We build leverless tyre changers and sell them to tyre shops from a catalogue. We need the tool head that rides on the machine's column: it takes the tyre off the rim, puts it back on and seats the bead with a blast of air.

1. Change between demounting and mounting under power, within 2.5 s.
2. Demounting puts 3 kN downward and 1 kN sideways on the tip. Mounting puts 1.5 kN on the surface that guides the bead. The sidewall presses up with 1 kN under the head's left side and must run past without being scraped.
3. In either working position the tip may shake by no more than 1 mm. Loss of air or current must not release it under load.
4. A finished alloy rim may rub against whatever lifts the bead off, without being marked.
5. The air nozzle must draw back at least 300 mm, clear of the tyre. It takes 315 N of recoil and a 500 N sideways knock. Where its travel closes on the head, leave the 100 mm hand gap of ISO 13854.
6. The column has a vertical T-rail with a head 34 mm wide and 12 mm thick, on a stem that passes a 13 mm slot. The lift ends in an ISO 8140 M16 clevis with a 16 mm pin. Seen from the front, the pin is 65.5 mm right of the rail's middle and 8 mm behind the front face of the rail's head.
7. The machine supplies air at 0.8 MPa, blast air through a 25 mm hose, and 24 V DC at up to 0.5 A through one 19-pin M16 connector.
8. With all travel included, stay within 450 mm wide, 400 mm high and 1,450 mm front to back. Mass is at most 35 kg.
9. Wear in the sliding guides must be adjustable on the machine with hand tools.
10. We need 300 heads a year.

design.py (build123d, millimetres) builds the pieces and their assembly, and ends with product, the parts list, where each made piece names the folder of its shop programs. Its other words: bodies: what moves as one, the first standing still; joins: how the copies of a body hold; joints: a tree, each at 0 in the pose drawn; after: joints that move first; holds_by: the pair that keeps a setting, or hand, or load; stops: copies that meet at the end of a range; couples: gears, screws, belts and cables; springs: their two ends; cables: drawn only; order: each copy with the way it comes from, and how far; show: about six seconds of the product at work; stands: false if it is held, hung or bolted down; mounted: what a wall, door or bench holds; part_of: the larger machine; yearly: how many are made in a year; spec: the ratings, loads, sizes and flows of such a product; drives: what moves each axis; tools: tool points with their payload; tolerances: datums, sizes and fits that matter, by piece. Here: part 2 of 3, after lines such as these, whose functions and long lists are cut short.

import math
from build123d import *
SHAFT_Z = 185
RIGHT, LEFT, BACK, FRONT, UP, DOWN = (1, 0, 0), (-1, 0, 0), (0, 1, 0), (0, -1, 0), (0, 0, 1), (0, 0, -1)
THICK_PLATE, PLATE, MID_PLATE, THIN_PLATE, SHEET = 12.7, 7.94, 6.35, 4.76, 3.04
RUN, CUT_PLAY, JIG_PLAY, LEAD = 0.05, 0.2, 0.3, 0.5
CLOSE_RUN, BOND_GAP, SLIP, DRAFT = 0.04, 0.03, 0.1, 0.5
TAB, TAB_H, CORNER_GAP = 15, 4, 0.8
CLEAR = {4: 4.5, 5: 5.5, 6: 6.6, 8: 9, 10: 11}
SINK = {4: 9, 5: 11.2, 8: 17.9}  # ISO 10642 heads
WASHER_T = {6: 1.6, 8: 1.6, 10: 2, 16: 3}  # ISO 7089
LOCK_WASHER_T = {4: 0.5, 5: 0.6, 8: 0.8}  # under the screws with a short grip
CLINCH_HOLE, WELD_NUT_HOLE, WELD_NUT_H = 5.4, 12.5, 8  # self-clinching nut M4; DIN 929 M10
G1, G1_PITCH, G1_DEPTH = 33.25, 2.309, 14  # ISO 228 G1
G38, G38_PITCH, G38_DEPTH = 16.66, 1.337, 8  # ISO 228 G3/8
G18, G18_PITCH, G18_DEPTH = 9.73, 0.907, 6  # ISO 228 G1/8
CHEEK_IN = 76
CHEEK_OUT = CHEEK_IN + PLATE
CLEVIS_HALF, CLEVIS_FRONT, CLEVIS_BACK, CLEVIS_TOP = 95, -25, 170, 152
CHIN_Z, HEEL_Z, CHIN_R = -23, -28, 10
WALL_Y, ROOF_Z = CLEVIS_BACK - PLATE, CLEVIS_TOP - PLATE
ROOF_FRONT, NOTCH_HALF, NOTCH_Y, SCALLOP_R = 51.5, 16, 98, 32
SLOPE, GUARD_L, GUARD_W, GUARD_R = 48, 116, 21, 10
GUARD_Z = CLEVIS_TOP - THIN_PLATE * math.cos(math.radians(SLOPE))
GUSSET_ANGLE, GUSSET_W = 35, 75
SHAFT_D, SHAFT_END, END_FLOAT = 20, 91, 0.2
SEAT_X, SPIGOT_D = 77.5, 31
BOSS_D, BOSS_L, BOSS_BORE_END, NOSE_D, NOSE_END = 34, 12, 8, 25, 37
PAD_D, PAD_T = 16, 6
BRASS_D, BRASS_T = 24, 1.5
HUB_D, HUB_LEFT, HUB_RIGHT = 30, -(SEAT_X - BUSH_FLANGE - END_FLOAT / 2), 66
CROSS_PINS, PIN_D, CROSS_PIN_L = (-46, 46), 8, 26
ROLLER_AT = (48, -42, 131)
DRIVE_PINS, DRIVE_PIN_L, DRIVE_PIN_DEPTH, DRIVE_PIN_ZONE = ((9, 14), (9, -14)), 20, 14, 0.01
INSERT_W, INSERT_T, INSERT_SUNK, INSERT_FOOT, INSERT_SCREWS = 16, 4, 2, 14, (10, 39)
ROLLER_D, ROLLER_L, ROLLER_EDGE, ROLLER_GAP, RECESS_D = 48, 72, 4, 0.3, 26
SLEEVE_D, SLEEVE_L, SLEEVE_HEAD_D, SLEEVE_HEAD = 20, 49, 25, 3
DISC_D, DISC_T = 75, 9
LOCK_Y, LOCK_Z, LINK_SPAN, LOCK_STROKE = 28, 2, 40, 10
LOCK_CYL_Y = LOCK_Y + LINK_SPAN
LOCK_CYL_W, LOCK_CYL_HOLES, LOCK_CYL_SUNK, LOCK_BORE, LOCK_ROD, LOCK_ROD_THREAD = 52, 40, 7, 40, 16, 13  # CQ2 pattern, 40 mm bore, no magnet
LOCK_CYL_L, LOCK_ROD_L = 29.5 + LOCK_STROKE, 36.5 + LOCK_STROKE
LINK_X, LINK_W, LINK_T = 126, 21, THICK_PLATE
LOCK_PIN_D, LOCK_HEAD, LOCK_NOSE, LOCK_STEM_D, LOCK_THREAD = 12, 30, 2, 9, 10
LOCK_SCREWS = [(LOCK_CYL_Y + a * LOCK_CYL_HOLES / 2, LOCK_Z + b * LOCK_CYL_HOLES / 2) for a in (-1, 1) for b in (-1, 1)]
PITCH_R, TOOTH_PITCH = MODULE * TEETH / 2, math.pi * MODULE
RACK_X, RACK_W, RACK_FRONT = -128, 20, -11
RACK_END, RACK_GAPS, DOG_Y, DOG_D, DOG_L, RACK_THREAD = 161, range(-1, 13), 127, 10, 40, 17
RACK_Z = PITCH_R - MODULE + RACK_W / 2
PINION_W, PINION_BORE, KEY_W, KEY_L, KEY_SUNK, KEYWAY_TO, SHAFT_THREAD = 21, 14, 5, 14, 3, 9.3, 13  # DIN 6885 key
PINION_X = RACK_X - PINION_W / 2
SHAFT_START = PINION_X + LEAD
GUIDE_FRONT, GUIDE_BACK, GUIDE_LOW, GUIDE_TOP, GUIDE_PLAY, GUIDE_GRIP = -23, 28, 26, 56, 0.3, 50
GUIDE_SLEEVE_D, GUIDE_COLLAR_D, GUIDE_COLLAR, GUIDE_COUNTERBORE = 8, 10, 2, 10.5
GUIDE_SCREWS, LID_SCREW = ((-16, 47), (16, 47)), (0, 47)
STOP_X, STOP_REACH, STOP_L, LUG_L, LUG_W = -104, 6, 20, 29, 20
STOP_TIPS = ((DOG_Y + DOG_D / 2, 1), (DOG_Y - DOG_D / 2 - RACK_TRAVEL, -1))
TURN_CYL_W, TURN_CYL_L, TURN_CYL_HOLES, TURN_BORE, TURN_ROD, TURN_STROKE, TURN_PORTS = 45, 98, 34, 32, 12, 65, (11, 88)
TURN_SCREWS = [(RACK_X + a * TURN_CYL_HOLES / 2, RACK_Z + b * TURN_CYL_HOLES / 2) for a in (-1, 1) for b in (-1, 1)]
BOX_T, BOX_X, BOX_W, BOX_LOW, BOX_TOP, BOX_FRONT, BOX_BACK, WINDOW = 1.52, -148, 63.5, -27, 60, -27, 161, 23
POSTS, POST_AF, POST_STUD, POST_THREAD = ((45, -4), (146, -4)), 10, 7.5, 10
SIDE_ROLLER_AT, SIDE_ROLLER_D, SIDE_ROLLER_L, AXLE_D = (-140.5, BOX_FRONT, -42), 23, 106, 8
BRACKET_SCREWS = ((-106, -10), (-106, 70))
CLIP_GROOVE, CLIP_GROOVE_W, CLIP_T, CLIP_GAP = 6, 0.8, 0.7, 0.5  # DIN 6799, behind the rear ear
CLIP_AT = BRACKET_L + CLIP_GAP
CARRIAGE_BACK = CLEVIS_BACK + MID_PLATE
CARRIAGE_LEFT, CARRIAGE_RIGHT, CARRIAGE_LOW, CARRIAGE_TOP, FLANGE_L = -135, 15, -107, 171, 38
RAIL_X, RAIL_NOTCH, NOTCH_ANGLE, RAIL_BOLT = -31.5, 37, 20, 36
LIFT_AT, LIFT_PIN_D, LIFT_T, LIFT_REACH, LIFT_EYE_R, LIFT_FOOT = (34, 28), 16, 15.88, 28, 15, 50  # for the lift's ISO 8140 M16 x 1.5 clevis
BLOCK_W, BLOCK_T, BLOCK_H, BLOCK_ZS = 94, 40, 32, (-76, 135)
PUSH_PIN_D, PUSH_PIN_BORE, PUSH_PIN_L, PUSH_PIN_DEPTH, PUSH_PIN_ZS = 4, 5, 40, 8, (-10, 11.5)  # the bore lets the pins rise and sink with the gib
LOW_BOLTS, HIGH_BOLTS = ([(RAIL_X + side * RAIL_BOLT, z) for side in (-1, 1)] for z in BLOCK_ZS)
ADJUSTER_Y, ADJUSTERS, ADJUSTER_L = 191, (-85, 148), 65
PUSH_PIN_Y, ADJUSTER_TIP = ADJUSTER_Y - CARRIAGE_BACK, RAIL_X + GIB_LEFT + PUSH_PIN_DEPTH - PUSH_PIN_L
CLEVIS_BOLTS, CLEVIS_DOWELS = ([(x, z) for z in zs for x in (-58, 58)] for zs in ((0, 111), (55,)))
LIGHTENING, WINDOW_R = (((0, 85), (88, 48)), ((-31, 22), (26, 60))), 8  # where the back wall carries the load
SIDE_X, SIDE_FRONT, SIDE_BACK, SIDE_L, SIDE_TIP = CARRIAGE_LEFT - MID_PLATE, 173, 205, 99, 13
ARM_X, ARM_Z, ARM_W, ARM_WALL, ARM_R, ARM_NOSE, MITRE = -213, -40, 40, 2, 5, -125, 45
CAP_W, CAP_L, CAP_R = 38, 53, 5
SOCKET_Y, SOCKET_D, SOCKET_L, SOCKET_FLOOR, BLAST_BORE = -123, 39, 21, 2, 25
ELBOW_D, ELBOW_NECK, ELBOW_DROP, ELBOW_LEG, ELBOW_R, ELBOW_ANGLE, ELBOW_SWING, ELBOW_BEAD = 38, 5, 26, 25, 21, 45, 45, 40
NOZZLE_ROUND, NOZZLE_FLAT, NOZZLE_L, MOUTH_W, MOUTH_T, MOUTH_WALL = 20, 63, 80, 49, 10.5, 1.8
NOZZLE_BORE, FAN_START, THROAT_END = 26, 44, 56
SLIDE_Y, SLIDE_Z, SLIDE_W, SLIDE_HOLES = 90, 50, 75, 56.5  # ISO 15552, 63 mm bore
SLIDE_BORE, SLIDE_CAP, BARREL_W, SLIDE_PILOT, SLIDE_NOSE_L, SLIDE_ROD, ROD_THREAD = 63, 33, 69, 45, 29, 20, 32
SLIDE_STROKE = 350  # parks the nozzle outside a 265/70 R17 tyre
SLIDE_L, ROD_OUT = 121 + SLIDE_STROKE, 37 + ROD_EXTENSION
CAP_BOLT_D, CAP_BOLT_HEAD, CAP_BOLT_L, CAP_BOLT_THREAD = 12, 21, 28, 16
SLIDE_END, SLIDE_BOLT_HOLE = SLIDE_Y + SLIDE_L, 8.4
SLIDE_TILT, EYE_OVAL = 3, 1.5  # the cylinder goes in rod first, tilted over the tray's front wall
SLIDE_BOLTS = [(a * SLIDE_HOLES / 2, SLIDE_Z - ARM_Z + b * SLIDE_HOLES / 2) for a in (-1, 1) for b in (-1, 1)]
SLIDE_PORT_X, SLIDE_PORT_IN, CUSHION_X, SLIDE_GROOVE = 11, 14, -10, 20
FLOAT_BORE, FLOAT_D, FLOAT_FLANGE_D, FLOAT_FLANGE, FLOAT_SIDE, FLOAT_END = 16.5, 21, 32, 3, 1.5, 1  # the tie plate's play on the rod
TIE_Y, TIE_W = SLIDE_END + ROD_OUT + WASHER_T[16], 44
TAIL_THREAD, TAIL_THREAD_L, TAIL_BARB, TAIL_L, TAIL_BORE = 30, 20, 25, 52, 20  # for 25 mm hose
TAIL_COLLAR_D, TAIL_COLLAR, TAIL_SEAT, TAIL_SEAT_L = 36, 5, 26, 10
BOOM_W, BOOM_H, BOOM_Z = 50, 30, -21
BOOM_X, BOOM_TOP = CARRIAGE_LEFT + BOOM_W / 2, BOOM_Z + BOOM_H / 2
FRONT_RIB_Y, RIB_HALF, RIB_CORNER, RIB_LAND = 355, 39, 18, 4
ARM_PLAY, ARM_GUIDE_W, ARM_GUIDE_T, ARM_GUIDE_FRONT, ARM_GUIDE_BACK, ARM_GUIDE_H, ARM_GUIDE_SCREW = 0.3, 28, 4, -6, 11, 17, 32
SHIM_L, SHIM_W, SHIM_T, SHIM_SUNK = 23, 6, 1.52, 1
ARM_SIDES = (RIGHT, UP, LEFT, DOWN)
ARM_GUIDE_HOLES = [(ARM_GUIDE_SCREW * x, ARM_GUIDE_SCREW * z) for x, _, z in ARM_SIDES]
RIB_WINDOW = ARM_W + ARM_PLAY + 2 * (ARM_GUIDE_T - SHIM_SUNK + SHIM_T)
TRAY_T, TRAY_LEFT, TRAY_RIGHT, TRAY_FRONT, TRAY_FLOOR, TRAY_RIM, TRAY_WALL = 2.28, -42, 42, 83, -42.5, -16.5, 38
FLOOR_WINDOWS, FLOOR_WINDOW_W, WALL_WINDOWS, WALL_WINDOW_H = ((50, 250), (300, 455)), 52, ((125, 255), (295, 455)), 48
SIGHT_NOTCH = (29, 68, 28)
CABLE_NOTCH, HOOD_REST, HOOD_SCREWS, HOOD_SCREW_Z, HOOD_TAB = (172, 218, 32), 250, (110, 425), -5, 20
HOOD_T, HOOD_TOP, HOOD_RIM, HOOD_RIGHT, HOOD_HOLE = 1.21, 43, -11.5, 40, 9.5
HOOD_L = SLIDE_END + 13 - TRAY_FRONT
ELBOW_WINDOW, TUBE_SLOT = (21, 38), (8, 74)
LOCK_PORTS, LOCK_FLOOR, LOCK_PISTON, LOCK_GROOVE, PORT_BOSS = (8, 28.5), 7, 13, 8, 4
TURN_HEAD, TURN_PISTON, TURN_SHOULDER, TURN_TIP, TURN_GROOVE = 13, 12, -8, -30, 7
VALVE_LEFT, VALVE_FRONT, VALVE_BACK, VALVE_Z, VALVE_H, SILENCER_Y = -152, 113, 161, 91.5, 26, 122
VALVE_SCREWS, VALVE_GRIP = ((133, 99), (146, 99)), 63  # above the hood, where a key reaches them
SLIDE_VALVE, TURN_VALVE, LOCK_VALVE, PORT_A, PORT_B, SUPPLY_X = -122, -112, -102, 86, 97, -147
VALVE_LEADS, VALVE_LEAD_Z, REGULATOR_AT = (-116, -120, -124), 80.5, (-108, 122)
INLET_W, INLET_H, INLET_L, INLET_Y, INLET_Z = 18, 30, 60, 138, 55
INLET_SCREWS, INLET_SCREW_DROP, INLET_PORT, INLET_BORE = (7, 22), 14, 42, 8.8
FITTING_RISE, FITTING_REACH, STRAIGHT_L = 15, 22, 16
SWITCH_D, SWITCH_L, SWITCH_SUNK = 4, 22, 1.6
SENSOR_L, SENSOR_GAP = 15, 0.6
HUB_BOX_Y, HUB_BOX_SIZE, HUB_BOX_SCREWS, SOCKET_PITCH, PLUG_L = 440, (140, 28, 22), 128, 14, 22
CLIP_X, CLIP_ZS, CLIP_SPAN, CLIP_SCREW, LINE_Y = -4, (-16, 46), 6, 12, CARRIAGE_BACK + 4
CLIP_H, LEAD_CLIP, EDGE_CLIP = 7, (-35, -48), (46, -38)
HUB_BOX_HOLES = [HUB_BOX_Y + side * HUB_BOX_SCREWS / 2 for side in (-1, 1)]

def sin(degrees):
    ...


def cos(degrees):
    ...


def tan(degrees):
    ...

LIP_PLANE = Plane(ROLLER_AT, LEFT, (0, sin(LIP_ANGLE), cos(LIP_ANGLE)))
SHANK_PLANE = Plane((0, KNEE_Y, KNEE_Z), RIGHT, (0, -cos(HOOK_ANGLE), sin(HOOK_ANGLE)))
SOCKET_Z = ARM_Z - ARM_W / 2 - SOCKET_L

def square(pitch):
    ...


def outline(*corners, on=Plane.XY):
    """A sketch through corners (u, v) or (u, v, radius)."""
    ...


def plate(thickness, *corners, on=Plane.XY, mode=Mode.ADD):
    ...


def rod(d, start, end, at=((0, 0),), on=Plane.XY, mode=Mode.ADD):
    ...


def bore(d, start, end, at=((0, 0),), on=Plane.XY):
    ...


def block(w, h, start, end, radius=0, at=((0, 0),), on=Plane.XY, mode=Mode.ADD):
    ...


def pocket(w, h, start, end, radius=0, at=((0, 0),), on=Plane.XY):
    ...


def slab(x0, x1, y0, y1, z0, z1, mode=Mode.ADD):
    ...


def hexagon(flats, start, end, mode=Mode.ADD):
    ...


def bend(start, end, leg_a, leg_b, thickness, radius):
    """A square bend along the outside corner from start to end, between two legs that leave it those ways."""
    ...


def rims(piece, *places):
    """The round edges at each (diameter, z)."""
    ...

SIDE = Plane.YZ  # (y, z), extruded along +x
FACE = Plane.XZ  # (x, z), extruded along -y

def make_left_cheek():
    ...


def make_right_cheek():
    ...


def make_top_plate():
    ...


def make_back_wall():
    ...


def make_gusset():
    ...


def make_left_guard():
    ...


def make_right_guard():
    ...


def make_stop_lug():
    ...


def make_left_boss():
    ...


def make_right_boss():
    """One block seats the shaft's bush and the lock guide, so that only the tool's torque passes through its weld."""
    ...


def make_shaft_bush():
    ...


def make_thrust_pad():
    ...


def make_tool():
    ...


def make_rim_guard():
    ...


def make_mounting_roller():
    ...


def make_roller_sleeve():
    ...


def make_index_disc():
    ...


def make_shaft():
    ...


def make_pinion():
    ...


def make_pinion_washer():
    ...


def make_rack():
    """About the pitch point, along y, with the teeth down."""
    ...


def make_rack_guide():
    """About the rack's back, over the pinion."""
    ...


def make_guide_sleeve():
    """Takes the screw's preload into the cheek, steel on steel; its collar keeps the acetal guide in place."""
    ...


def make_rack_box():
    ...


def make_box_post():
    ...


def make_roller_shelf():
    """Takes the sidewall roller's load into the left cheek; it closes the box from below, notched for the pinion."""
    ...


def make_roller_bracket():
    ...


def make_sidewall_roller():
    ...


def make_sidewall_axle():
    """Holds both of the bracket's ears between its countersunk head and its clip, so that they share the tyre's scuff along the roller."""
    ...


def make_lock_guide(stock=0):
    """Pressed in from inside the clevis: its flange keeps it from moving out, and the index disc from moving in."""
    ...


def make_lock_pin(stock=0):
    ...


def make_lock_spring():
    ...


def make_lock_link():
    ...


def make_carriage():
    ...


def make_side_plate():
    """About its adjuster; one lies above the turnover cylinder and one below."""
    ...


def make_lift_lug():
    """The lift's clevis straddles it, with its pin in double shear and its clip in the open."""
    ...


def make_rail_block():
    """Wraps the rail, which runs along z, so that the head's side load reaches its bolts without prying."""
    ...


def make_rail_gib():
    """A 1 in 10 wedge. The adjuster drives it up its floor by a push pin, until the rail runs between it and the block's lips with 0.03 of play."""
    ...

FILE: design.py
# ---------------------------------------------------------------- bead blaster

def make_boom():
    """Along y from the carriage's back; a closed section, for the blaster's side load and twist."""
    length = SLIDE_END - CARRIAGE_BACK
    with BuildPart() as piece:
        block(BOOM_W, BOOM_H, -length, 0, 2 * ARM_WALL, on=FACE)
        pocket(BOOM_W - 2 * ARM_WALL, BOOM_H - 2 * ARM_WALL, -length, 0, ARM_WALL, on=FACE)
        bore(4, 0, BOOM_H, [(0, y - CARRIAGE_BACK) for y in HUB_BOX_HOLES])
    return piece.part


def rib_plate(*corners):
    """A rib through these corners and round the arm's window, with the screws of its four guides; about the arm's axis."""
    near = RIB_HALF - RIB_CORNER
    plate(MID_PLATE, (-RIB_HALF, -near, 8), (-near, -RIB_HALF, 8), (near + RIB_LAND, -RIB_HALF, 10), *corners)
    pocket(RIB_WINDOW, RIB_WINDOW, 0, MID_PLATE, ARM_R)
    bore(5, 0, MID_PLATE, ARM_GUIDE_HOLES)


def make_front_rib():
    """Forks over half of the boom, and carries the tray."""
    reach, level, top = BOOM_X - ARM_X, BOOM_Z - ARM_Z, SLIDE_Z + TRAY_FLOOR - TRAY_T - ARM_Z
    with BuildPart() as piece:
        rib_plate((reach, 2 * level - top, 3), (reach, top, 3), (-RIB_HALF, top))
        pocket(BOOM_W + CUT_PLAY, BOOM_H + CUT_PLAY, 0, MID_PLATE, ARM_WALL, [(reach, level)])
    return piece.part


def make_rear_rib():
    """Closes the boom's end; the cylinder's nose rests in its eye, which is a little oval so that the cylinder goes in tilted."""
    reach, level, rise = BOOM_X + BOOM_W / 2 + RIB_LAND - ARM_X, BOOM_Z - ARM_Z, SLIDE_Z - ARM_Z
    top, half = rise + HOOD_TOP - HOOD_T, BOOM_H / 2 + RIB_LAND
    with BuildPart() as piece:
        rib_plate((reach, level - half, 4), (reach, level + half, 4), (reach - 2 * RIB_CORNER, level + half, 10), (TRAY_RIGHT, rise, 10), (TRAY_RIGHT, top, 4),
                  (TRAY_LEFT, top, 4), (TRAY_LEFT, rise + TRAY_FLOOR - TRAY_T, 10))
        with BuildSketch():
            with Locations((0, rise + EYE_OVAL / 2)):
                SlotCenterToCenter(EYE_OVAL, SLIDE_PILOT + CUT_PLAY, rotation=90)  # ISO 15552 pilot and bolt square
        extrude(amount=MID_PLATE, mode=Mode.SUBTRACT)
        bore(SLIDE_BOLT_HOLE, 0, MID_PLATE, SLIDE_BOLTS)
    return piece.part


def make_arm_guide():
    """A pad for one flat of the arm, about its running face and the rib's front. It bears on the rib's window through a shim, and draws out along the arm."""
    seat, top, half = ARM_GUIDE_SCREW - (ARM_W + ARM_PLAY) / 2, ARM_GUIDE_T, CLEAR[5] / 2
    with BuildPart() as piece:
        slab(-ARM_GUIDE_W / 2, ARM_GUIDE_W / 2, ARM_GUIDE_FRONT, ARM_GUIDE_BACK, 0, top)
        chamfer(piece.edges().filter_by(Axis.X).group_by(Axis.Z)[0], 2 * LEAD)
        with BuildSketch(Plane.XY.offset(top)):
            Rectangle(ARM_GUIDE_W - 2 * top, top, align=(Align.CENTER, Align.MAX))
        extrude(amount=ARM_GUIDE_H - top, taper=DRAFT)
        flare, floor = half + ARM_GUIDE_H * tan(2 * DRAFT), seat - half - 2 * LEAD
        plate(top, (-half, floor, 2.5), (half, floor, 2.5), (flare, floor + ARM_GUIDE_H), (-flare, floor + ARM_GUIDE_H), on=FACE, mode=Mode.SUBTRACT)
        slab(-(SHIM_L + JIG_PLAY) / 2, (SHIM_L + JIG_PLAY) / 2, 0, SHIM_W + JIG_PLAY, top - SHIM_SUNK, top, Mode.SUBTRACT)
    return piece.part


def make_guide_shim():
    """Drawn at its middle thickness; 1.21 and 1.9 are fitted to suit the tube, to line the two ribs up, and to take up wear."""
    with BuildPart() as piece:
        block(SHIM_L, SHIM_W, 0, SHIM_T, 1)
    return piece.part


def make_cylinder_tray():
    """About the cylinder's axis, from the front face."""
    t, turn, end, low = TRAY_T, 2 * TRAY_T, SLIDE_END - TRAY_FRONT, TRAY_FLOOR - TRAY_T
    with BuildPart() as piece:
        slab(TRAY_LEFT + turn, TRAY_RIGHT - turn, turn, end, low, TRAY_FLOOR)
        bend((TRAY_LEFT, turn, low), (TRAY_LEFT, end, low), RIGHT, UP, t, t)
        bend((TRAY_RIGHT, turn, low), (TRAY_RIGHT, end, low), LEFT, UP, t, t)
        bend((TRAY_LEFT + turn, 0, low), (TRAY_RIGHT - turn, 0, low), BACK, UP, t, t)
        slab(TRAY_LEFT, TRAY_RIGHT, 0, t, low + turn, TRAY_RIM)
        slab(TRAY_LEFT, TRAY_LEFT + t, t + CORNER_GAP, end, low + turn, TRAY_RIM)
        slab(TRAY_RIGHT - t, TRAY_RIGHT, t + CORNER_GAP, end, low + turn, TRAY_WALL)
        slab(TRAY_RIGHT - t, TRAY_RIGHT, HOOD_REST, end, TRAY_WALL, HOOD_TOP - HOOD_T)
        for start, stop, floor in (SIGHT_NOTCH, CABLE_NOTCH):
            slab(TRAY_RIGHT - t, TRAY_RIGHT, start, stop, floor, TRAY_WALL, Mode.SUBTRACT)
        block(HOOD_TAB, 2 * HOOD_TAB, TRAY_LEFT, TRAY_LEFT + t, 3, [(y, TRAY_RIM) for y in HOOD_SCREWS], SIDE)
        for start, stop in FLOOR_WINDOWS:
            pocket(FLOOR_WINDOW_W, stop - start, low, TRAY_FLOOR, WINDOW_R, [(0, (start + stop) / 2)])
        for start, stop in WALL_WINDOWS:
            pocket(stop - start, WALL_WINDOW_H, TRAY_RIGHT - t, TRAY_RIGHT, WINDOW_R, [((start + stop) / 2, 0)], SIDE)
        bore(CLINCH_HOLE, TRAY_LEFT, TRAY_LEFT + t, [(y, HOOD_SCREW_Z) for y in HOOD_SCREWS], SIDE)
        bore(CLEAR[5], TRAY_RIGHT - t, TRAY_RIGHT, [(INLET_Y + y - TRAY_FRONT, INLET_Z - INLET_SCREW_DROP - SLIDE_Z) for y in INLET_SCREWS], SIDE)
        bore(HOOD_HOLE, -t, 0, [(u, v) for u, v in square(SLIDE_HOLES) if v < 0], FACE)
    return piece.part


def make_cylinder_hood():
    """About the cylinder's axis, from the front face."""
    t, turn, left, under = HOOD_T, 2 * HOOD_T, TRAY_LEFT - HOOD_T, HOOD_TOP - HOOD_T
    port, far_port = SLIDE_Y + SLIDE_PORT_IN - TRAY_FRONT, SLIDE_END - SLIDE_PORT_IN - TRAY_FRONT
    with BuildPart() as piece:
        slab(left + turn, HOOD_RIGHT, turn, HOOD_L, under, HOOD_TOP)
        slab(HOOD_RIGHT, TRAY_RIGHT, HOOD_REST, HOOD_L, under, HOOD_TOP)  # lies on the tray's wall
        bend((left, turn, HOOD_TOP), (left, HOOD_L, HOOD_TOP), RIGHT, DOWN, t, t)
        bend((left + turn, 0, HOOD_TOP), (HOOD_RIGHT, 0, HOOD_TOP), BACK, DOWN, t, t)
        slab(left, TRAY_LEFT, t + CORNER_GAP, HOOD_L, HOOD_RIM, HOOD_TOP - turn)
        slab(left, HOOD_RIGHT, 0, t, HOOD_RIM, HOOD_TOP - turn)
        bore(HOOD_HOLE, -t, 0, [(u, v) for u, v in square(SLIDE_HOLES) if v > 0], FACE)
        bore(HOOD_HOLE, under, HOOD_TOP, [(CUSHION_X, port), (CUSHION_X, far_port)])
        for width, length in (ELBOW_WINDOW, TUBE_SLOT):
            pocket(width, length, under, HOOD_TOP, 2, [(SLIDE_PORT_X, y - TRAY_FRONT) for y in (SLIDE_Y + length / 2, SLIDE_END - length / 2)])
        bore(CLEAR[4], left, TRAY_LEFT, [(y, HOOD_SCREW_Z) for y in HOOD_SCREWS], SIDE)
    return piece.part


def make_arm():
    """Along y from the middle of the mitre; the tube itself carries the blast."""
    end = TIE_Y - TAIL_COLLAR - THIN_PLATE - ARM_NOSE
    with BuildPart() as piece:
        block(ARM_W, ARM_W, -end, ARM_W, ARM_R, on=FACE)
        pocket(ARM_W - 2 * ARM_WALL, ARM_W - 2 * ARM_WALL, -end, ARM_W, ARM_R - ARM_WALL, on=FACE)
        split(bisect_by=Plane((0, 0, 0), RIGHT, (0, cos(MITRE), -sin(MITRE))))
        bore(BLAST_BORE, -ARM_W, 0, [(0, SOCKET_Y - ARM_NOSE)])
    return piece.part


def make_arm_cap():
    with BuildPart() as piece:
        block(CAP_W, CAP_L, 0, THIN_PLATE, CAP_R)
    return piece.part


def make_arm_end_plate():
    with BuildPart() as piece:
        block(CAP_W, CAP_W, 0, THIN_PLATE, ARM_R)
        bore(TAIL_SEAT + CUT_PLAY, 0, THIN_PLATE)
    return piece.part


def make_hose_tail():
    """The nut clamps the tie plate on the tail's own collar; the seat stands through the end plate for a fillet weld inside."""
    barb, thread, seat, collar, end = TAIL_BARB / 2, TAIL_THREAD / 2, TAIL_SEAT / 2, TAIL_COLLAR_D / 2, -TAIL_COLLAR - TAIL_SEAT_L
    with BuildPart() as piece:
        revolve(outline((0, end), (seat, end), (seat, -TAIL_COLLAR), (collar, -TAIL_COLLAR), (collar, 0), (thread, 0), (thread, TAIL_THREAD_L), (barb, TAIL_THREAD_L),
                        (barb, TAIL_L - 8), (barb + 1, TAIL_L - 8), (barb + 1, TAIL_L - 6), (barb - 0.5, TAIL_L), (0, TAIL_L), on=FACE), Axis.Z)
        chamfer(rims(piece, (TAIL_THREAD, TAIL_THREAD_L), (TAIL_SEAT, end)), 1)
        bore(TAIL_BORE, end, TAIL_L)
    return piece.part


def make_tie_plate():
    rise = SLIDE_Z - ARM_Z
    with BuildPart() as piece:
        with BuildSketch():
            with Locations((0, rise / 2)):
                SlotCenterToCenter(rise, TIE_W, rotation=90)
        extrude(amount=PLATE)
        bore(TAIL_THREAD + 0.5, 0, PLATE)
        bore(FLOAT_D + 2 * FLOAT_SIDE, 0, PLATE, [(0, rise)])
    return piece.part


def make_rod_sleeve():
    """Longer than the tie plate is thick: the rod's nut clamps it on a washer at the rod's shoulder, and the plate floats between washer and flange."""
    with BuildPart() as piece:
        rod(FLOAT_FLANGE_D, -FLOAT_FLANGE, 0)
        rod(FLOAT_D, 0, PLATE + FLOAT_END)
        chamfer(rims(piece, (FLOAT_D, PLATE + FLOAT_END)), 0.3)
        bore(FLOAT_BORE, -FLOAT_FLANGE, PLATE + FLOAT_END)
    return piece.part


def make_nozzle_socket():
    with BuildPart() as piece:
        rod(SOCKET_D, 0, SOCKET_L)
        chamfer(rims(piece, (SOCKET_D, 0)), LEAD)
        bore(G1, 0, SOCKET_L - SOCKET_FLOOR)
        bore(G1 + 0.3, G1_DEPTH + 1, SOCKET_L - SOCKET_FLOOR)  # thread relief
        bore(BLAST_BORE, 0, SOCKET_L)
    return piece.part


def nozzle_section(z, width, thickness):
    """A round or flattened section, in four edges so that the flats grow out of the round."""
    half, r = (width - thickness) / 2, thickness / 2
    u, v = (half, r) if half else (r * cos(45), r * sin(45))
    with BuildSketch(Plane.XY.offset(z)) as sketch:
        with BuildLine():
            for side in (1, -1):
                ThreePointArc((side * u, -side * v), (side * width / 2, 0), (side * u, side * v))
                if half:
                    Line((side * u, side * v), (-side * u, side * v))
                else:
                    ThreePointArc((side * u, side * v), (0, side * r), (-side * u, side * v))
        make_face()
    return sketch.sketch


def nozzle_room(z):
    """Width and thickness one wall inside the taper."""
    share = (z - NOZZLE_ROUND) / (NOZZLE_FLAT - NOZZLE_ROUND)
    return [G1 + (size - G1) * share - 2 * MOUTH_WALL for size in (MOUTH_W, MOUTH_T)]


def nozzle_throat(start):
    """The round passage from start, closing to a blunt wedge."""
    with BuildPart() as room:
        rod(NOZZLE_BORE, start, NOZZLE_ROUND)
        loft([nozzle_section(NOZZLE_ROUND, NOZZLE_BORE, NOZZLE_BORE), nozzle_section(THROAT_END, NOZZLE_BORE - 1, nozzle_room(THROAT_END)[1])])
    return room.part


def nozzle_fan(end):
    """The flat passage that spreads to the mouth and on to end."""
    width, slot = nozzle_room(NOZZLE_FLAT)
    with BuildPart() as room:
        loft([nozzle_section(FAN_START, nozzle_room(FAN_START)[0], slot), nozzle_section(NOZZLE_FLAT, width, slot)])
        extrude(nozzle_section(NOZZLE_FLAT, width, slot), end - NOZZLE_FLAT, dir=UP)
    return room.part


def nozzle_skin():
    with BuildPart() as skin:
        rod(G1, -G1_DEPTH, NOZZLE_ROUND)
        loft([nozzle_section(NOZZLE_ROUND, G1, G1), nozzle_section(NOZZLE_FLAT, MOUTH_W, MOUTH_T)])
        extrude(nozzle_section(NOZZLE_FLAT, MOUTH_W, MOUTH_T), NOZZLE_L - NOZZLE_FLAT, dir=UP)
    return skin.part


def make_nozzle():
    with BuildPart() as piece:
        add(nozzle_skin())
        chamfer(rims(piece, (G1, -G1_DEPTH)), 1.5)
        add(nozzle_throat(-G1_DEPTH), mode=Mode.SUBTRACT)
        add(nozzle_fan(NOZZLE_L), mode=Mode.SUBTRACT)
    return piece.part


def make_inlet_block():
    """Along y about its gallery: gauge port in front, outlet behind, the machine's air from below."""
    low = INLET_W / 2 - INLET_H
    with BuildPart() as piece:
        slab(-INLET_W / 2, INLET_W / 2, 0, INLET_L, low, INLET_W / 2)
        bore(INLET_BORE, -INLET_L, 0, on=FACE)
        bore(G18, -G18_DEPTH - 2, 0, on=FACE)
        bore(G18, -INLET_L, G18_DEPTH + 2 - INLET_L, on=FACE)
        bore(INLET_BORE, low, 0, [(0, INLET_PORT)])
        bore(G18, low, low + G18_DEPTH + 2, [(0, INLET_PORT)])
        bore(5, -INLET_W, INLET_W, [(y, -INLET_SCREW_DROP) for y in INLET_SCREWS], SIDE)
    return piece.part


# ---------------------------------------------------------------- bought units

def switch_grooves(width, length, *grooves):
    """Slots for reed switches in a cylinder's barrel, each (the angle of its face, its offset on that face)."""
    with BuildSketch() as sketch:
        with Locations(*[Rot(0, 0, angle) * Pos(width / 2, offset) for angle, offset in grooves]):
            SlotCenterToCenter(2 * SWITCH_SUNK, SWITCH_D)
    extrude(sketch.sketch, length, mode=Mode.SUBTRACT)


def make_lock_cylinder():
    half = LOCK_CYL_W / 2
    with BuildPart() as piece:
        block(LOCK_CYL_W, LOCK_CYL_W, 0, LOCK_CYL_L, 5)
        slab(0, half + PORT_BOSS, -7, 7, 0, LOCK_CYL_L)
        plate(LOCK_CYL_L, (-half, -11), (2 - half, -8), (2 - half, 8), (-half, 11), mode=Mode.SUBTRACT)
        switch_grooves(LOCK_CYL_W, LOCK_CYL_L, (180, LOCK_GROOVE), (90, 0), (270, 0))
        bore(CLEAR[5], 0, LOCK_CYL_L, square(LOCK_CYL_HOLES))
        bore(10, LOCK_CYL_L - LOCK_CYL_SUNK, LOCK_CYL_L, square(LOCK_CYL_HOLES))
        bore(LOCK_BORE, LOCK_FLOOR, LOCK_FLOOR + LOCK_PISTON + LOCK_STROKE)
        bore(LOCK_BORE, LOCK_CYL_L - 3, LOCK_CYL_L)
        bore(LOCK_ROD, LOCK_FLOOR, LOCK_CYL_L)
        bore(G18, half - 3, half + PORT_BOSS, [(0, z) for z in LOCK_PORTS], SIDE)
        bore(1.5, 0, half, [(0, z) for z in LOCK_PORTS], SIDE)
    return piece.part


def piston(bore_d, start, end):
    """A piston with its seal groove."""
    rod(bore_d - 4, start, end)
    rod(bore_d - 2 * RUN, start, (start + end) / 2 - 1.5)
    rod(bore_d - 2 * RUN, (start + end) / 2 + 1.5, end)


def make_lock_rod():
    with BuildPart() as piece:
        piston(LOCK_BORE, LOCK_FLOOR, LOCK_FLOOR + LOCK_PISTON)
        rod(LOCK_ROD - RUN, LOCK_FLOOR, LOCK_ROD_L)
        bore(8, LOCK_ROD_L - LOCK_ROD_THREAD, LOCK_ROD_L)
    return piece.part


def make_turn_cylinder():
    half = TURN_CYL_W / 2
    with BuildPart() as piece:
        block(TURN_CYL_W, TURN_CYL_W, 0, TURN_CYL_L, 4)
        slab(0, half + PORT_BOSS, -9, 9, 0, TURN_CYL_L)
        rod(TURN_ROD + 10 - CUT_PLAY, -2, 0)
        switch_grooves(TURN_CYL_W, TURN_CYL_L, *[(face, side * TURN_GROOVE) for face in (90, 180, 270) for side in (-1, 1)])
        bore(6, 0, 12, square(TURN_CYL_HOLES))
        bore(TURN_BORE, TURN_HEAD, TURN_HEAD + TURN_PISTON + TURN_STROKE)
        bore(TURN_ROD, -2, TURN_HEAD)
        bore(G18, half - 3, half + PORT_BOSS, [(0, z) for z in TURN_PORTS], SIDE)
        bore(5, TURN_ROD, half, [(0, z) for z in TURN_PORTS], SIDE)
    return piece.part


def make_turn_rod():
    crown = TURN_HEAD + TURN_STROKE - 1
    with BuildPart() as piece:
        piston(TURN_BORE, crown, crown + TURN_PISTON)
        rod(TURN_ROD - RUN, TURN_SHOULDER, crown)
        rod(10, TURN_TIP, TURN_SHOULDER)
    return piece.part


def slide_cap(start, port, face):
    """An end cap of the long cylinder, which lies along z with its ports toward -y."""
    block(SLIDE_W, SLIDE_W, start, start + SLIDE_CAP, 7)
    bore(8.4, 0, SLIDE_L, square(SLIDE_HOLES))
    bore(CAP_BOLT_D + 0.5, face - CAP_BOLT_HEAD, face + CAP_BOLT_HEAD, square(SLIDE_HOLES))
    bore(G38, SLIDE_W / 2 - G38_DEPTH - 1, SLIDE_W / 2, [(SLIDE_PORT_X, port)], FACE)
    bore(6, 18, SLIDE_W / 2, [(SLIDE_PORT_X, port)], FACE)
    bore(5, *sorted((port, SLIDE_L / 2)), [(SLIDE_PORT_X, -22)])
    bore(7, SLIDE_W / 2 - 3, SLIDE_W / 2, [(CUSHION_X, port)], FACE)


def make_slide_end_cap():
    with BuildPart() as piece:
        slide_cap(0, SLIDE_PORT_IN, 0)
        bore(SLIDE_PILOT, 0, 4)
        rod(SLIDE_PILOT - 6, 0, 4)
        bore(SLIDE_PILOT - 12, 0, 4)
    return piece.part


def make_slide_head():
    with BuildPart() as piece:
        slide_cap(SLIDE_L - SLIDE_CAP, SLIDE_L - SLIDE_PORT_IN, SLIDE_L)
        rod(SLIDE_PILOT, SLIDE_L, SLIDE_L + SLIDE_NOSE_L)
        bore(SLIDE_ROD, 0, SLIDE_L + SLIDE_NOSE_L)
    return piece.part


def make_slide_barrel():
    with BuildPart() as piece:
        block(BARREL_W, BARREL_W, SLIDE_CAP, SLIDE_L - SLIDE_CAP, 6)
        switch_grooves(BARREL_W, SLIDE_L, *[(face, side * SLIDE_GROOVE) for face in (0, 180, 270) for side in (-1, 1)])
        bore(8, 0, SLIDE_L, square(SLIDE_HOLES))
        bore(SLIDE_BORE, 0, SLIDE_L)
    return piece.part


def make_cap_bolt():
    with BuildPart() as piece:
        rod(8, -CAP_BOLT_L, 0)
        rod(CAP_BOLT_D, 0, CAP_BOLT_HEAD)
        bore(8, CAP_BOLT_HEAD - CAP_BOLT_THREAD, CAP_BOLT_HEAD)
        hexagon(8.1, CAP_BOLT_HEAD - 4, CAP_BOLT_HEAD, Mode.SUBTRACT)
    return piece.part


def make_slide_rod():
    with BuildPart() as piece:
        piston(SLIDE_BORE, SLIDE_CAP, SLIDE_L - SLIDE_CAP - SLIDE_STROKE)
        rod(SLIDE_ROD - RUN, SLIDE_CAP, SLIDE_L + ROD_OUT)
        rod(16, SLIDE_L, SLIDE_L + ROD_OUT + ROD_THREAD)
    return piece.part


ELBOW_OUTLET = Plane(Vector(0, 0, ELBOW_DROP) + Vector(sin(ELBOW_ANGLE), 0, cos(ELBOW_ANGLE)) * ELBOW_LEG, BACK, (sin(ELBOW_ANGLE), 0, cos(ELBOW_ANGLE)))


def make_pipe_elbow():
    with BuildPart() as piece:
        with BuildLine() as path:
            FilletPolyline((0, 0, ELBOW_NECK), (0, 0, ELBOW_DROP), ELBOW_OUTLET.origin, radius=ELBOW_R)
        with BuildSketch(Plane.XY.offset(ELBOW_NECK)):
            Circle(ELBOW_D / 2)
            Circle(NOZZLE_BORE / 2, mode=Mode.SUBTRACT)
        sweep(path=path.wire())
        fillet(rims(piece, (ELBOW_D, ELBOW_NECK)), 2.2)
        rod(G1, -G1_DEPTH, ELBOW_NECK)
        bore(NOZZLE_BORE, -G1_DEPTH, ELBOW_NECK)
        rod(ELBOW_BEAD, -5, 0, on=ELBOW_OUTLET)
        fillet([e for e in piece.edges().filter_by(GeomType.CIRCLE) if abs(2 * e.radius - ELBOW_BEAD) < 1e-3], 0.9)
        bore(G1, -G1_DEPTH - 1, 0, on=ELBOW_OUTLET)
    return piece.part


REGULATOR_PORT = (REGULATOR_AT[0] + CHEEK_OUT, REGULATOR_AT[1] - VALVE_FRONT)

def make_valve_block():
    """About the middle of its front edge on the cheek."""
    left, depth = VALVE_LEFT + CHEEK_OUT, VALVE_BACK - VALVE_FRONT
    screws = [(y - VALVE_FRONT, z - VALVE_Z) for y, z in VALVE_SCREWS]
    with BuildPart() as piece:
        slab(left, 0, 0, depth, -VALVE_H / 2, VALVE_H / 2)
        bore(CLEAR[4], left, 0, screws, SIDE)
        bore(8, left, -VALVE_GRIP, screws, SIDE)
        bore(G18, left, left + G18_DEPTH + 1, [(SILENCER_Y - VALVE_FRONT, 0)], SIDE)
        for x, tube in ((SLIDE_VALVE, 6), (TURN_VALVE, 6), (LOCK_VALVE, 4)):
            bore(tube + CUT_PLAY, -depth, 1 - depth, [(x + CHEEK_OUT, z - VALVE_Z) for z in (PORT_A, PORT_B)], FACE)
        bore(6 + CUT_PLAY, -depth, 1 - depth, [(SUPPLY_X + CHEEK_OUT, 0)], FACE)
        bore(G18, VALVE_H / 2 - G18_DEPTH - 1, VALVE_H / 2, [REGULATOR_PORT])
    return piece.part


def make_regulator():
    with BuildPart() as piece:
        rod(G18, -G18_DEPTH, 0)
        hexagon(16, 0, 8)
        rod(15, 8, 22)
        rod(9, 22, 28)
    return piece.part


def make_silencer():
    with BuildPart() as piece:
        rod(G18, -G18_DEPTH, 0)
        hexagon(13, 0, 9)
        rod(11.5, 9, 19)
        fillet(rims(piece, (11.5, 19)), 1.5)
    return piece.part


def make_air_elbow(thread, depth, flats):
    with BuildPart() as piece:
        with BuildLine() as path:
            FilletPolyline((0, 0, 6), (0, 0, FITTING_RISE), (FITTING_REACH, 0, FITTING_RISE), radius=6)
        with BuildSketch(Plane.XY.offset(6)):
            Circle(5.25)
        sweep(path=path.wire())
        rod(thread, -depth, 0)
        hexagon(flats, 0, 6)
        rod(12, FITTING_REACH - 12, FITTING_REACH, [(0, FITTING_RISE)], SIDE)
        bore(4, 0, FITTING_REACH, [(0, FITTING_RISE)], SIDE)
        bore(4.5, -depth, FITTING_RISE)
    return piece.part


def make_air_fitting(tube):
    with BuildPart() as piece:
        rod(G18, -G18_DEPTH, 0)
        hexagon(13, 0, 7)
        rod(12, 7, STRAIGHT_L)
        bore(tube - 2, -G18_DEPTH, STRAIGHT_L)
    return piece.part


def make_gauge_plug():
    with BuildPart() as piece:
        rod(G18, -G18_DEPTH, 0)
        hexagon(5, -4, 0, Mode.SUBTRACT)
    return piece.part


def make_switch(length):
    with BuildPart() as piece:
        rod(SWITCH_D, -length / 2, length / 2)
    return piece.part


SOCKETS = [(k - 3.5) * SOCKET_PITCH for k in range(8)]


def make_junction_box():
    length, width, height = HUB_BOX_SIZE
    with BuildPart() as piece:
        block(length, width, 0, height, 4)
        bore(CLEAR[4], 0, height, [(side * HUB_BOX_SCREWS / 2, 0) for side in (-1, 1)])
        bore(8, height - 7, height, [(u, 0) for u in SOCKETS])
        rod(16, length / 2, length / 2 + 14, [(0, height - 8)], SIDE)  # M16 19-pin connector, IEC 61076-2-106; its plug passes over the rear rib
        bore(13, length / 2 + 4, length / 2 + 14, [(0, height - 8)], SIDE)
    return piece.part


def make_cable_plug():
    with BuildPart() as piece:
        rod(8, -6, 0)
        rod(10, 0, PLUG_L - 8)
        rod(6, 0, PLUG_L)
    return piece.part


def make_clip(d, *lanes):
    with BuildPart() as piece:
        slab(min(lanes) - 5, CLIP_SCREW + 5, -5, 5, 0, CLIP_H)
        bore(d, -5, 5, [(lane, LINE_Y - CARRIAGE_BACK) for lane in lanes], FACE)
        bore(CLEAR[4], 0, CLIP_H, [(CLIP_SCREW, 0)])
    return piece.part


# ---------------------------------------------------------------- standard parts

def hex_body(flats, height):
    hexagon(flats, 0, height)
    r, corner = flats / 2, flats / 2 / cos(30)
    rise = (corner - r) * 0.8
    revolve(outline((0, 0), (r - 0.05, 0), (corner + 0.05, rise), (corner + 0.05, height - rise), (r - 0.05, height), (0, height), on=FACE), Axis.Z, mode=Mode.INTERSECT)


def make_hex_bolt(d, length):
    with BuildPart() as piece:
        hex_body(*{6: (10, 4), 8: (13, 5.3), 10: (16, 6.4)}[d])
        rod(d, -length, 0)
    return piece.part


def make_nut(d, flats, height):
    with BuildPart() as piece:
        hex_body(flats, height)
        bore(d, 0, height)
    return piece.part


def make_cap_screw(d, length):
    head, key = {4: (7, 3), 5: (8.5, 4), 6: (10, 5), 8: (13, 6)}[d]
    with BuildPart() as piece:
        rod(d, -length, 0)
        rod(head, 0, d)
        hexagon(key, d / 2, d, Mode.SUBTRACT)
    return piece.part


def make_button_screw(d, length):
    head, height, key = {4: (7.6, 2.2, 2.5), 5: (9.5, 2.75, 3)}[d]
    with BuildPart() as piece:
        rod(d, -length, 0)
        rod(head, 0, height)
        fillet(rims(piece, (head, height)), 0.85 * height)
        hexagon(key, height / 3, height, Mode.SUBTRACT)
    return piece.part


def make_sunk_screw(d, length):
    with BuildPart() as piece:
        revolve(outline((0, 0), (SINK[d] / 2, 0), (d / 2, (d - SINK[d]) / 2), (d / 2, -length), (0, -length), on=FACE), Axis.Z)
        hexagon({4: 2.5, 5: 3, 8: 5}[d], -0.45 * d, 0, Mode.SUBTRACT)
    return piece.part


def make_washer(hole, outside, thickness):
    with BuildPart() as piece:
        rod(outside, 0, thickness)
        bore(hole, 0, thickness)
    return piece.part


def make_dowel(d, length):
    with BuildPart() as piece:
        rod(d, 0, length)
        chamfer(rims(piece, (d, 0), (d, length)), d / 10)
    return piece.part


def make_spring_pin():
    with BuildPart() as piece:
        add(make_dowel(PIN_D, CROSS_PIN_L))
        bore(PIN_D - 3, 0, CROSS_PIN_L)
        slab(0, PIN_D, -0.4, 0.4, 0, CROSS_PIN_L, Mode.SUBTRACT)
    return piece.part


def make_key():
    with BuildPart() as piece:
        with BuildSketch():
            SlotOverall(KEY_L, KEY_W)
        extrude(amount=KEY_W)
    return piece.part


def make_clinch_nut():
    with BuildPart() as piece:
        rod(CLINCH_HOLE, -0.9, 0)
        rod(7.9, 0, 2)
        bore(4, -0.9, 2)
    return piece.part


def make_weld_nut():
    with BuildPart() as piece:
        hexagon(17, 0, WELD_NUT_H)
        rod(WELD_NUT_HOLE - CUT_PLAY, -1.15, 0)
        bore(10, -1.15, WELD_NUT_H)
    return piece.part


def make_e_clip():
    with BuildPart() as piece:
        rod(12, 0, CLIP_T)
        bore(CLIP_GROOVE, 0, CLIP_T)
        slab(0, 6, -2.6, 2.6, 0, CLIP_T, Mode.SUBTRACT)
    return piece.part


def make_cylinder_rest():
    with BuildPart() as piece:
        rod(20, TRAY_FLOOR + SLIDE_W / 2, 0)
    return piece.part


# ---------------------------------------------------------------- places and routes

def point(x, y, z):
    return [x, y, z + SHAFT_Z]


def at(x, y, z, way=UP, across=None):
    """A place with the piece's z along way and its x along across."""
    return Plane(tuple(point(x, y, z)), across or (BACK if way in (LEFT, RIGHT) else RIGHT), way).location


def gusset_place(side):
    run, rise = GUSSET_W * cos(GUSSET_ANGLE), GUSSET_W * sin(GUSSET_ANGLE)
    return at(side * (CHEEK_IN - run / 2), WALL_Y - rise / 2, (CHIN_Z + ROOF_Z) / 2,
              (-side * sin(GUSSET_ANGLE), -cos(GUSSET_ANGLE), 0), (cos(GUSSET_ANGLE), -side * sin(GUSSET_ANGLE), 0))


def guide_place(y, way, out=0, back=0):
    """On that flat of the arm, at the rib that begins at y."""
    return at(*(Vector(ARM_X, y + back, ARM_Z) + Vector(way) * ((ARM_W + ARM_PLAY) / 2 + out)), way, Vector(BACK).cross(Vector(way)))


def line(d, finish, *corners):
    """A tube or lead on the frame, straight from corner to corner, with bends of 3.3 diameters."""
    corners = [Vector(c) for c in corners]
    ways = [(b - a).normalized() for a, b in zip(corners, corners[1:])]
    stations = [(corners[0], ways[0])]
    for corner, before, after in zip(corners[1:], ways, ways[1:]):
        tangent = 3.3 * d * tan(before.get_angle(after) / 2)
        stations += [(corner - before * tangent, before), (corner + after * tangent, after)]
    stations.append((corners[-1], ways[-1]))
    stations = stations[:1] + [b for a, b in zip(stations, stations[1:]) if (b[0] - a[0]).length > LEAD]
    return {"d": d, "finish": finish, "through": [["frame", point(*place), list(way)] for place, way in stations]}


def twin(*corners):
    """A reed switch's figure-of-eight lead: its two cores side by side."""
    return [line(1.4, LEAD_WIRE, *[Vector(c) + Vector(side, side, side) for c in corners]) for side in (-0.5, 0.5)]


def copies(name, *numbers):
    return [f"{name}-{n}" for n in numbers]


def put(way, travel, *names):
    return {"put": list(names), "from": list(way), "travel": travel}


ROLLER_WAY = -LIP_PLANE.z_dir
SLOPE_WAY = (0, -sin(SLOPE), cos(SLOPE))
CAP_WAY = (0, -cos(MITRE), sin(MITRE))
SLIDE_PORTS = [(ARM_X + SLIDE_PORT_X, y, SLIDE_Z + SLIDE_W / 2) for y in (SLIDE_Y + SLIDE_PORT_IN, SLIDE_END - SLIDE_PORT_IN)]
TURN_PORT_X = RACK_X + TURN_CYL_W / 2 + PORT_BOSS
LOCK_PORT_Y = LOCK_CYL_Y + LOCK_CYL_W / 2 + PORT_BOSS
TURN_SWITCHES = [(RACK_X + side * TURN_GROOVE, CARRIAGE_BACK + y, RACK_Z + TURN_CYL_W / 2 - SWITCH_SUNK) for side, y in ((-1, 20), (1, 83))]
SLIDE_SWITCHES = [(ARM_X + SLIDE_GROOVE, SLIDE_Y + y, SLIDE_Z + BARREL_W / 2 - SWITCH_SUNK) for y in (60, 60 + SLIDE_STROKE)]
LOCK_SENSOR = (LINK_X - SENSOR_GAP - SENSOR_L / 2, LOCK_CYL_Y - LOCK_CYL_W / 2 + SWITCH_SUNK, LOCK_Z - LOCK_GROOVE)  # sees the link only with the pin fully in
PLUGS = [(BOOM_X, HUB_BOX_Y + u, BOOM_TOP + HUB_BOX_SIZE[2]) for u in SOCKETS]
ARM_GUIDES = [(y, way) for y in (FRONT_RIB_Y, SLIDE_END) for way in ARM_SIDES]
BLOCK_BACK = CARRIAGE_BACK + BLOCK_T

if __name__ == "__main__":
    gusset, stop_lug, bush, post = make_gusset(), make_stop_lug(), make_shaft_bush(), make_box_post()
    rail_block, arm_guide, air_elbow, reed_switch = make_rail_block(), make_arm_guide(), make_air_elbow(G18, G18_DEPTH, 14), make_switch(SWITCH_L)
    washer_10, washer_8, nut_10, thin_nut = make_washer(10.5, 20, WASHER_T[10]), make_washer(8.4, 16, WASHER_T[8]), make_nut(10, 16, 8.4), make_nut(10, 16, 5)
    cap_bolt, side_plate, rail_gib, guide_shim = make_cap_bolt(), make_side_plate(), make_rail_gib(), make_guide_shim()
    lock_washer_4, lock_washer_5, lock_washer_8 = (make_washer(hole, outside, LOCK_WASHER_T[d]) for d, hole, outside in ((4, 4.3, 7), (5, 5.3, 9), (8, 8.4, 13)))
    roller_x, roller_y, roller_z = SIDE_ROLLER_AT
    slide_place = at(ARM_X, SLIDE_Y, SLIDE_Z, BACK)

    assembly = Compound(children=[
        at(0, CLEVIS_BACK, 0) * make_carriage(),  # Carriage-1
        *[at(x, ADJUSTER_Y, z, way) * side_plate for z, x, way in zip(ADJUSTERS, (CARRIAGE_LEFT, SIDE_X), (LEFT, RIGHT))],  # Side plate
        at(LIFT_AT[0] - LIFT_T / 2, CARRIAGE_BACK, LIFT_AT[1], RIGHT) * make_lift_lug(),  # Lift lug-1
        at(BOOM_X, CARRIAGE_BACK, BOOM_Z) * make_boom(),  # Boom-1
        at(ARM_X, FRONT_RIB_Y + MID_PLATE, ARM_Z, FRONT) * make_front_rib(),  # Front rib-1
        at(ARM_X, SLIDE_END + MID_PLATE, ARM_Z, FRONT) * make_rear_rib(),  # Rear rib-1
        at(ARM_X, TRAY_FRONT, SLIDE_Z) * make_cylinder_tray(),  # Cylinder tray-1
        at(ARM_X, TRAY_FRONT, SLIDE_Z) * make_cylinder_hood(),  # Cylinder hood-1
        *[at(ARM_X + TRAY_LEFT - HOOD_T, TRAY_FRONT + y, SLIDE_Z + HOOD_SCREW_Z, LEFT) * lock_washer_4 for y in HOOD_SCREWS],  # Lock washer M4
        *[at(ARM_X + TRAY_LEFT - HOOD_T - LOCK_WASHER_T[4], TRAY_FRONT + y, SLIDE_Z + HOOD_SCREW_Z, LEFT) * make_button_screw(4, 6) for y in HOOD_SCREWS],  # Hood screw
        *[at(ARM_X + TRAY_LEFT + TRAY_T, TRAY_FRONT + y, SLIDE_Z + HOOD_SCREW_Z, RIGHT) * make_clinch_nut() for y in HOOD_SCREWS],  # Hood nut
        *[at(RAIL_X, CARRIAGE_BACK, z) * rail_block for z in BLOCK_ZS],  # Rail block
        *[at(RAIL_X, CARRIAGE_BACK, z) * rail_gib for z in BLOCK_ZS],  # Rail gib
        *[at(ADJUSTER_TIP, ADJUSTER_Y, z + v, RIGHT) * make_dowel(PUSH_PIN_D, PUSH_PIN_L) for z in BLOCK_ZS for v in PUSH_PIN_ZS],  # Push pin
        *[at(x, CLEVIS_BACK, z, FRONT) * washer_10 for x, z in LOW_BOLTS],  # Washer M10
        *[at(x, BLOCK_BACK, z, BACK) * washer_10 for x, z in LOW_BOLTS],  # Washer M10
        *[at(x, CLEVIS_BACK - WASHER_T[10], z, FRONT, UP) * make_hex_bolt(10, 65) for x, z in LOW_BOLTS],  # Lower block bolt
        *[at(x, BLOCK_BACK + WASHER_T[10], z, BACK) * nut_10 for x, z in LOW_BOLTS],  # Nut M10
        *[at(x, BLOCK_BACK + WASHER_T[8], z, BACK) * make_cap_screw(8, 55) for x, z in HIGH_BOLTS],  # Upper block bolt
        *[at(CARRIAGE_LEFT, ADJUSTER_Y, z, RIGHT) * make_weld_nut() for z in ADJUSTERS],  # Weld nut
        *[at(ADJUSTER_TIP - ADJUSTER_L, ADJUSTER_Y, z, LEFT) * make_hex_bolt(10, ADJUSTER_L) for z in ADJUSTERS],  # Adjuster bolt
        *[at(SIDE_X, ADJUSTER_Y, z, LEFT) * thin_nut for z in ADJUSTERS],  # Adjuster nut

        at(0, CLEVIS_BACK, 0, FRONT) * make_back_wall(),  # Back wall-1
        at(-CHEEK_OUT, 0, 0, RIGHT) * make_left_cheek(),  # Left cheek-1
        at(CHEEK_IN, 0, 0, RIGHT) * make_right_cheek(),  # Right cheek-1
        at(0, ROOF_FRONT, ROOF_Z) * make_top_plate(),  # Top plate-1
        *[gusset_place(side) * gusset for side in (-1, 1)],  # Gusset
        at(-CLEVIS_HALF, ROOF_FRONT, GUARD_Z, SLOPE_WAY) * make_left_guard(),  # Left guard-1
        at(CLEVIS_HALF, ROOF_FRONT, GUARD_Z, SLOPE_WAY) * make_right_guard(),  # Right guard-1
        at(-CHEEK_OUT, 0, 0, LEFT) * make_left_boss(),  # Left boss-1
        at(CHEEK_OUT, 0, 0, RIGHT) * make_right_boss(),  # Right boss-1
        *[at(way[0] * SEAT_X, 0, 0, way) * bush for way in (LEFT, RIGHT)],  # Shaft bush
        at(SHAFT_END + END_FLOAT / 2, 0, 0, RIGHT) * make_thrust_pad(),  # Thrust pad-1
        at(CHEEK_OUT + NOSE_END, 0, 0, RIGHT) * make_washer(10.5, BRASS_D, BRASS_T),  # Brass washer-1
        at(CHEEK_OUT + NOSE_END + BRASS_T, 0, 0, RIGHT, UP) * nut_10,  # Nut M10-3
        at(SHAFT_END + END_FLOAT / 2 + PAD_T + 35, 0, 0, RIGHT, UP) * make_hex_bolt(10, 35),  # Thrust screw-1
        *[at(x, CARRIAGE_BACK, z, BACK) * washer_8 for x, z in CLEVIS_BOLTS],  # Washer M8
        *[at(x, BLOCK_BACK, z, BACK) * washer_8 for x, z in HIGH_BOLTS],  # Washer M8
        *[at(x, CARRIAGE_BACK + WASHER_T[8], z, BACK) * make_cap_screw(8, 16) for x, z in CLEVIS_BOLTS],  # Clevis screw
        *[at(x, WALL_Y, z, BACK) * make_dowel(PIN_D, 14) for x, z in CLEVIS_DOWELS],  # Clevis dowel

        at(0, 0, 0) * make_tool(),  # Tool-1
        at(*SHANK_PLANE.origin) * make_rim_guard(),  # Rim guard-1
        *[at(*SHANK_PLANE.from_local_coords((0, along, INSERT_T - INSERT_SUNK)), SHANK_PLANE.z_dir) * make_sunk_screw(4, 12) for along in INSERT_SCREWS],  # Guard screw
        at(*LIP_PLANE.from_local_coords((0, 0, -ROLLER_GAP)), ROLLER_WAY) * make_mounting_roller(),  # Mounting roller-1
        at(*ROLLER_AT, ROLLER_WAY) * make_roller_sleeve(),  # Roller sleeve-1
        at(*LIP_PLANE.from_local_coords((0, 0, -SLEEVE_L - SLEEVE_HEAD)), ROLLER_WAY) * make_cap_screw(8, 60),  # Roller screw-1
        at(HUB_RIGHT, 0, 0, RIGHT) * make_index_disc(),  # Index disc-1
        *[at(HUB_RIGHT + DISC_T - LEAD, y, z, LEFT) * make_dowel(PIN_D, DRIVE_PIN_L) for y, z in DRIVE_PINS],  # Drive pin
        at(SHAFT_START, 0, 0, RIGHT, DOWN) * make_shaft(),  # Shaft-1
        *[at(x, -CROSS_PIN_L / 2, 0, BACK) * make_spring_pin() for x in CROSS_PINS],  # Cross pin
        at(RACK_X, KEY_SUNK - PINION_BORE / 2, 0, FRONT) * make_key(),  # Key-1
        at(PINION_X, 0, 0, RIGHT, FRONT) * make_pinion(),  # Pinion-1
        at(PINION_X, 0, 0, LEFT) * make_pinion_washer(),  # Pinion washer-1
        at(PINION_X - SHEET, 0, 0, LEFT) * lock_washer_5,  # Lock washer M5-1
        at(PINION_X - SHEET - LOCK_WASHER_T[5], 0, 0, LEFT) * make_button_screw(5, 12),  # Button screw-1

        at(RACK_X, 0, PITCH_R) * make_rack(),  # Rack-1
        at(RACK_X - RACK_W / 2, DOG_Y, RACK_Z, RIGHT) * make_dowel(DOG_D, DOG_L),  # Stop dog-1
        at(RACK_X, RACK_END, RACK_Z, BACK) * thin_nut,  # Rack nut-1
        at(RACK_X, 0, RACK_Z + RACK_W / 2) * make_rack_guide(),  # Rack guide-1
        *[at(-CHEEK_OUT, y, z, LEFT) * make_guide_sleeve() for y, z in GUIDE_SCREWS],  # Guide sleeve
        *[at(-CHEEK_OUT - GUIDE_GRIP - GUIDE_COLLAR, y, z, LEFT) * make_cap_screw(5, 60) for y, z in GUIDE_SCREWS],  # Rack guide screw
        *[at(STOP_X, tip + way * STOP_REACH, RACK_Z, (0, way, 0)) * stop_lug for tip, way in STOP_TIPS],  # Stop lug
        *[at(STOP_X, tip + way * (STOP_REACH + MID_PLATE), RACK_Z, (0, way, 0)) * make_nut(6, 10, 5.2) for tip, way in STOP_TIPS],  # Stop nut
        *[at(STOP_X, tip + way * STOP_L, RACK_Z, (0, way, 0)) * make_hex_bolt(6, STOP_L) for tip, way in STOP_TIPS],  # Stop screw
        at(RACK_X, CARRIAGE_BACK, RACK_Z, BACK) * make_turn_cylinder(),  # Turn cylinder-1
        at(RACK_X, CARRIAGE_BACK, RACK_Z, BACK) * make_turn_rod(),  # Turn rod-1
        *[at(x, CLEVIS_BACK, z, FRONT) * make_washer(6.4, 12, WASHER_T[6]) for x, z in TURN_SCREWS],  # Washer M6
        *[at(x, CLEVIS_BACK - WASHER_T[6], z, FRONT) * make_cap_screw(6, 16) for x, z in TURN_SCREWS],  # Turn cylinder screw
        at(BOX_X, 0, 0) * make_rack_box(),  # Rack box-1
        *[at(-CHEEK_OUT, y, z, LEFT) * post for y, z in POSTS],  # Box post
        *[at(BOX_X, y, z, LEFT) * lock_washer_5 for y, z in POSTS],  # Lock washer M5
        *[at(BOX_X - LOCK_WASHER_T[5], y, z, LEFT) * make_button_screw(5, 8) for y, z in POSTS],  # Box screw
        at(BOX_X, *LID_SCREW, LEFT) * make_button_screw(5, 12),  # Button screw-2
        at(0, 0, BOX_LOW) * make_roller_shelf(),  # Roller shelf-1
        *[at(x, y, BOX_LOW - SHEET, DOWN) * lock_washer_5 for x, y in BRACKET_SCREWS],  # Lock washer M5
        *[at(x, y, BOX_LOW - SHEET - LOCK_WASHER_T[5], DOWN) * make_button_screw(5, 12) for x, y in BRACKET_SCREWS],  # Bracket screw
        at(*SIDE_ROLLER_AT) * make_roller_bracket(),  # Roller bracket-1
        at(roller_x, roller_y + SHEET + 1, roller_z, BACK) * make_sidewall_roller(),  # Sidewall roller-1
        at(*SIDE_ROLLER_AT, BACK) * make_sidewall_axle(),  # Sidewall axle-1
        at(roller_x, roller_y + CLIP_AT + RUN, roller_z, BACK, UP) * make_e_clip(),  # E-clip-1

        at(SEAT_X, LOCK_Y, LOCK_Z, RIGHT) * make_lock_guide(),  # Lock guide-1
        at(HUB_RIGHT, LOCK_Y, LOCK_Z, RIGHT) * make_lock_pin(),  # Lock pin-1
        at(HUB_RIGHT + LOCK_HEAD, LOCK_Y, LOCK_Z, RIGHT) * make_lock_spring(),  # Lock spring-1
        at(LINK_X, LOCK_Y, LOCK_Z, RIGHT) * make_lock_link(),  # Lock link-1
        at(LINK_X + LINK_T, LOCK_Y, LOCK_Z, RIGHT) * make_sunk_screw(5, 16),  # Lock pin screw-1
        at(LINK_X + LINK_T, LOCK_CYL_Y, LOCK_Z, RIGHT) * make_sunk_screw(8, 20),  # Lock rod screw-1
        at(CHEEK_OUT, LOCK_CYL_Y, LOCK_Z, RIGHT) * make_lock_cylinder(),  # Lock cylinder-1
        at(CHEEK_OUT, LOCK_CYL_Y, LOCK_Z, RIGHT) * make_lock_rod(),  # Lock rod-1
        *[at(CHEEK_OUT + LOCK_CYL_L - LOCK_CYL_SUNK, y, z, RIGHT) * make_cap_screw(5, 40) for y, z in LOCK_SCREWS],  # Lock cylinder screw

        *[guide_place(y, way) * arm_guide for y, way in ARM_GUIDES],  # Arm guide
        *[guide_place(y, way, ARM_GUIDE_T - SHIM_SUNK, (SHIM_W + JIG_PLAY) / 2) * guide_shim for y, way in ARM_GUIDES],  # Guide shim
        *[at(*(Vector(ARM_X, y - ARM_GUIDE_T, ARM_Z) + Vector(way) * ARM_GUIDE_SCREW), FRONT) * make_button_screw(5, 10) for y, way in ARM_GUIDES],  # Arm guide screw
        at(ARM_X, ARM_NOSE, ARM_Z) * make_arm(),  # Arm-1
        at(ARM_X, ARM_NOSE, ARM_Z, CAP_WAY) * make_arm_cap(),  # Arm cap-1
        at(ARM_X, TIE_Y - TAIL_COLLAR, ARM_Z, FRONT) * make_arm_end_plate(),  # Arm end plate-1
        at(ARM_X, TIE_Y, ARM_Z, BACK) * make_hose_tail(),  # Hose tail-1
        at(ARM_X, SOCKET_Y, SOCKET_Z) * make_nozzle_socket(),  # Nozzle socket-1
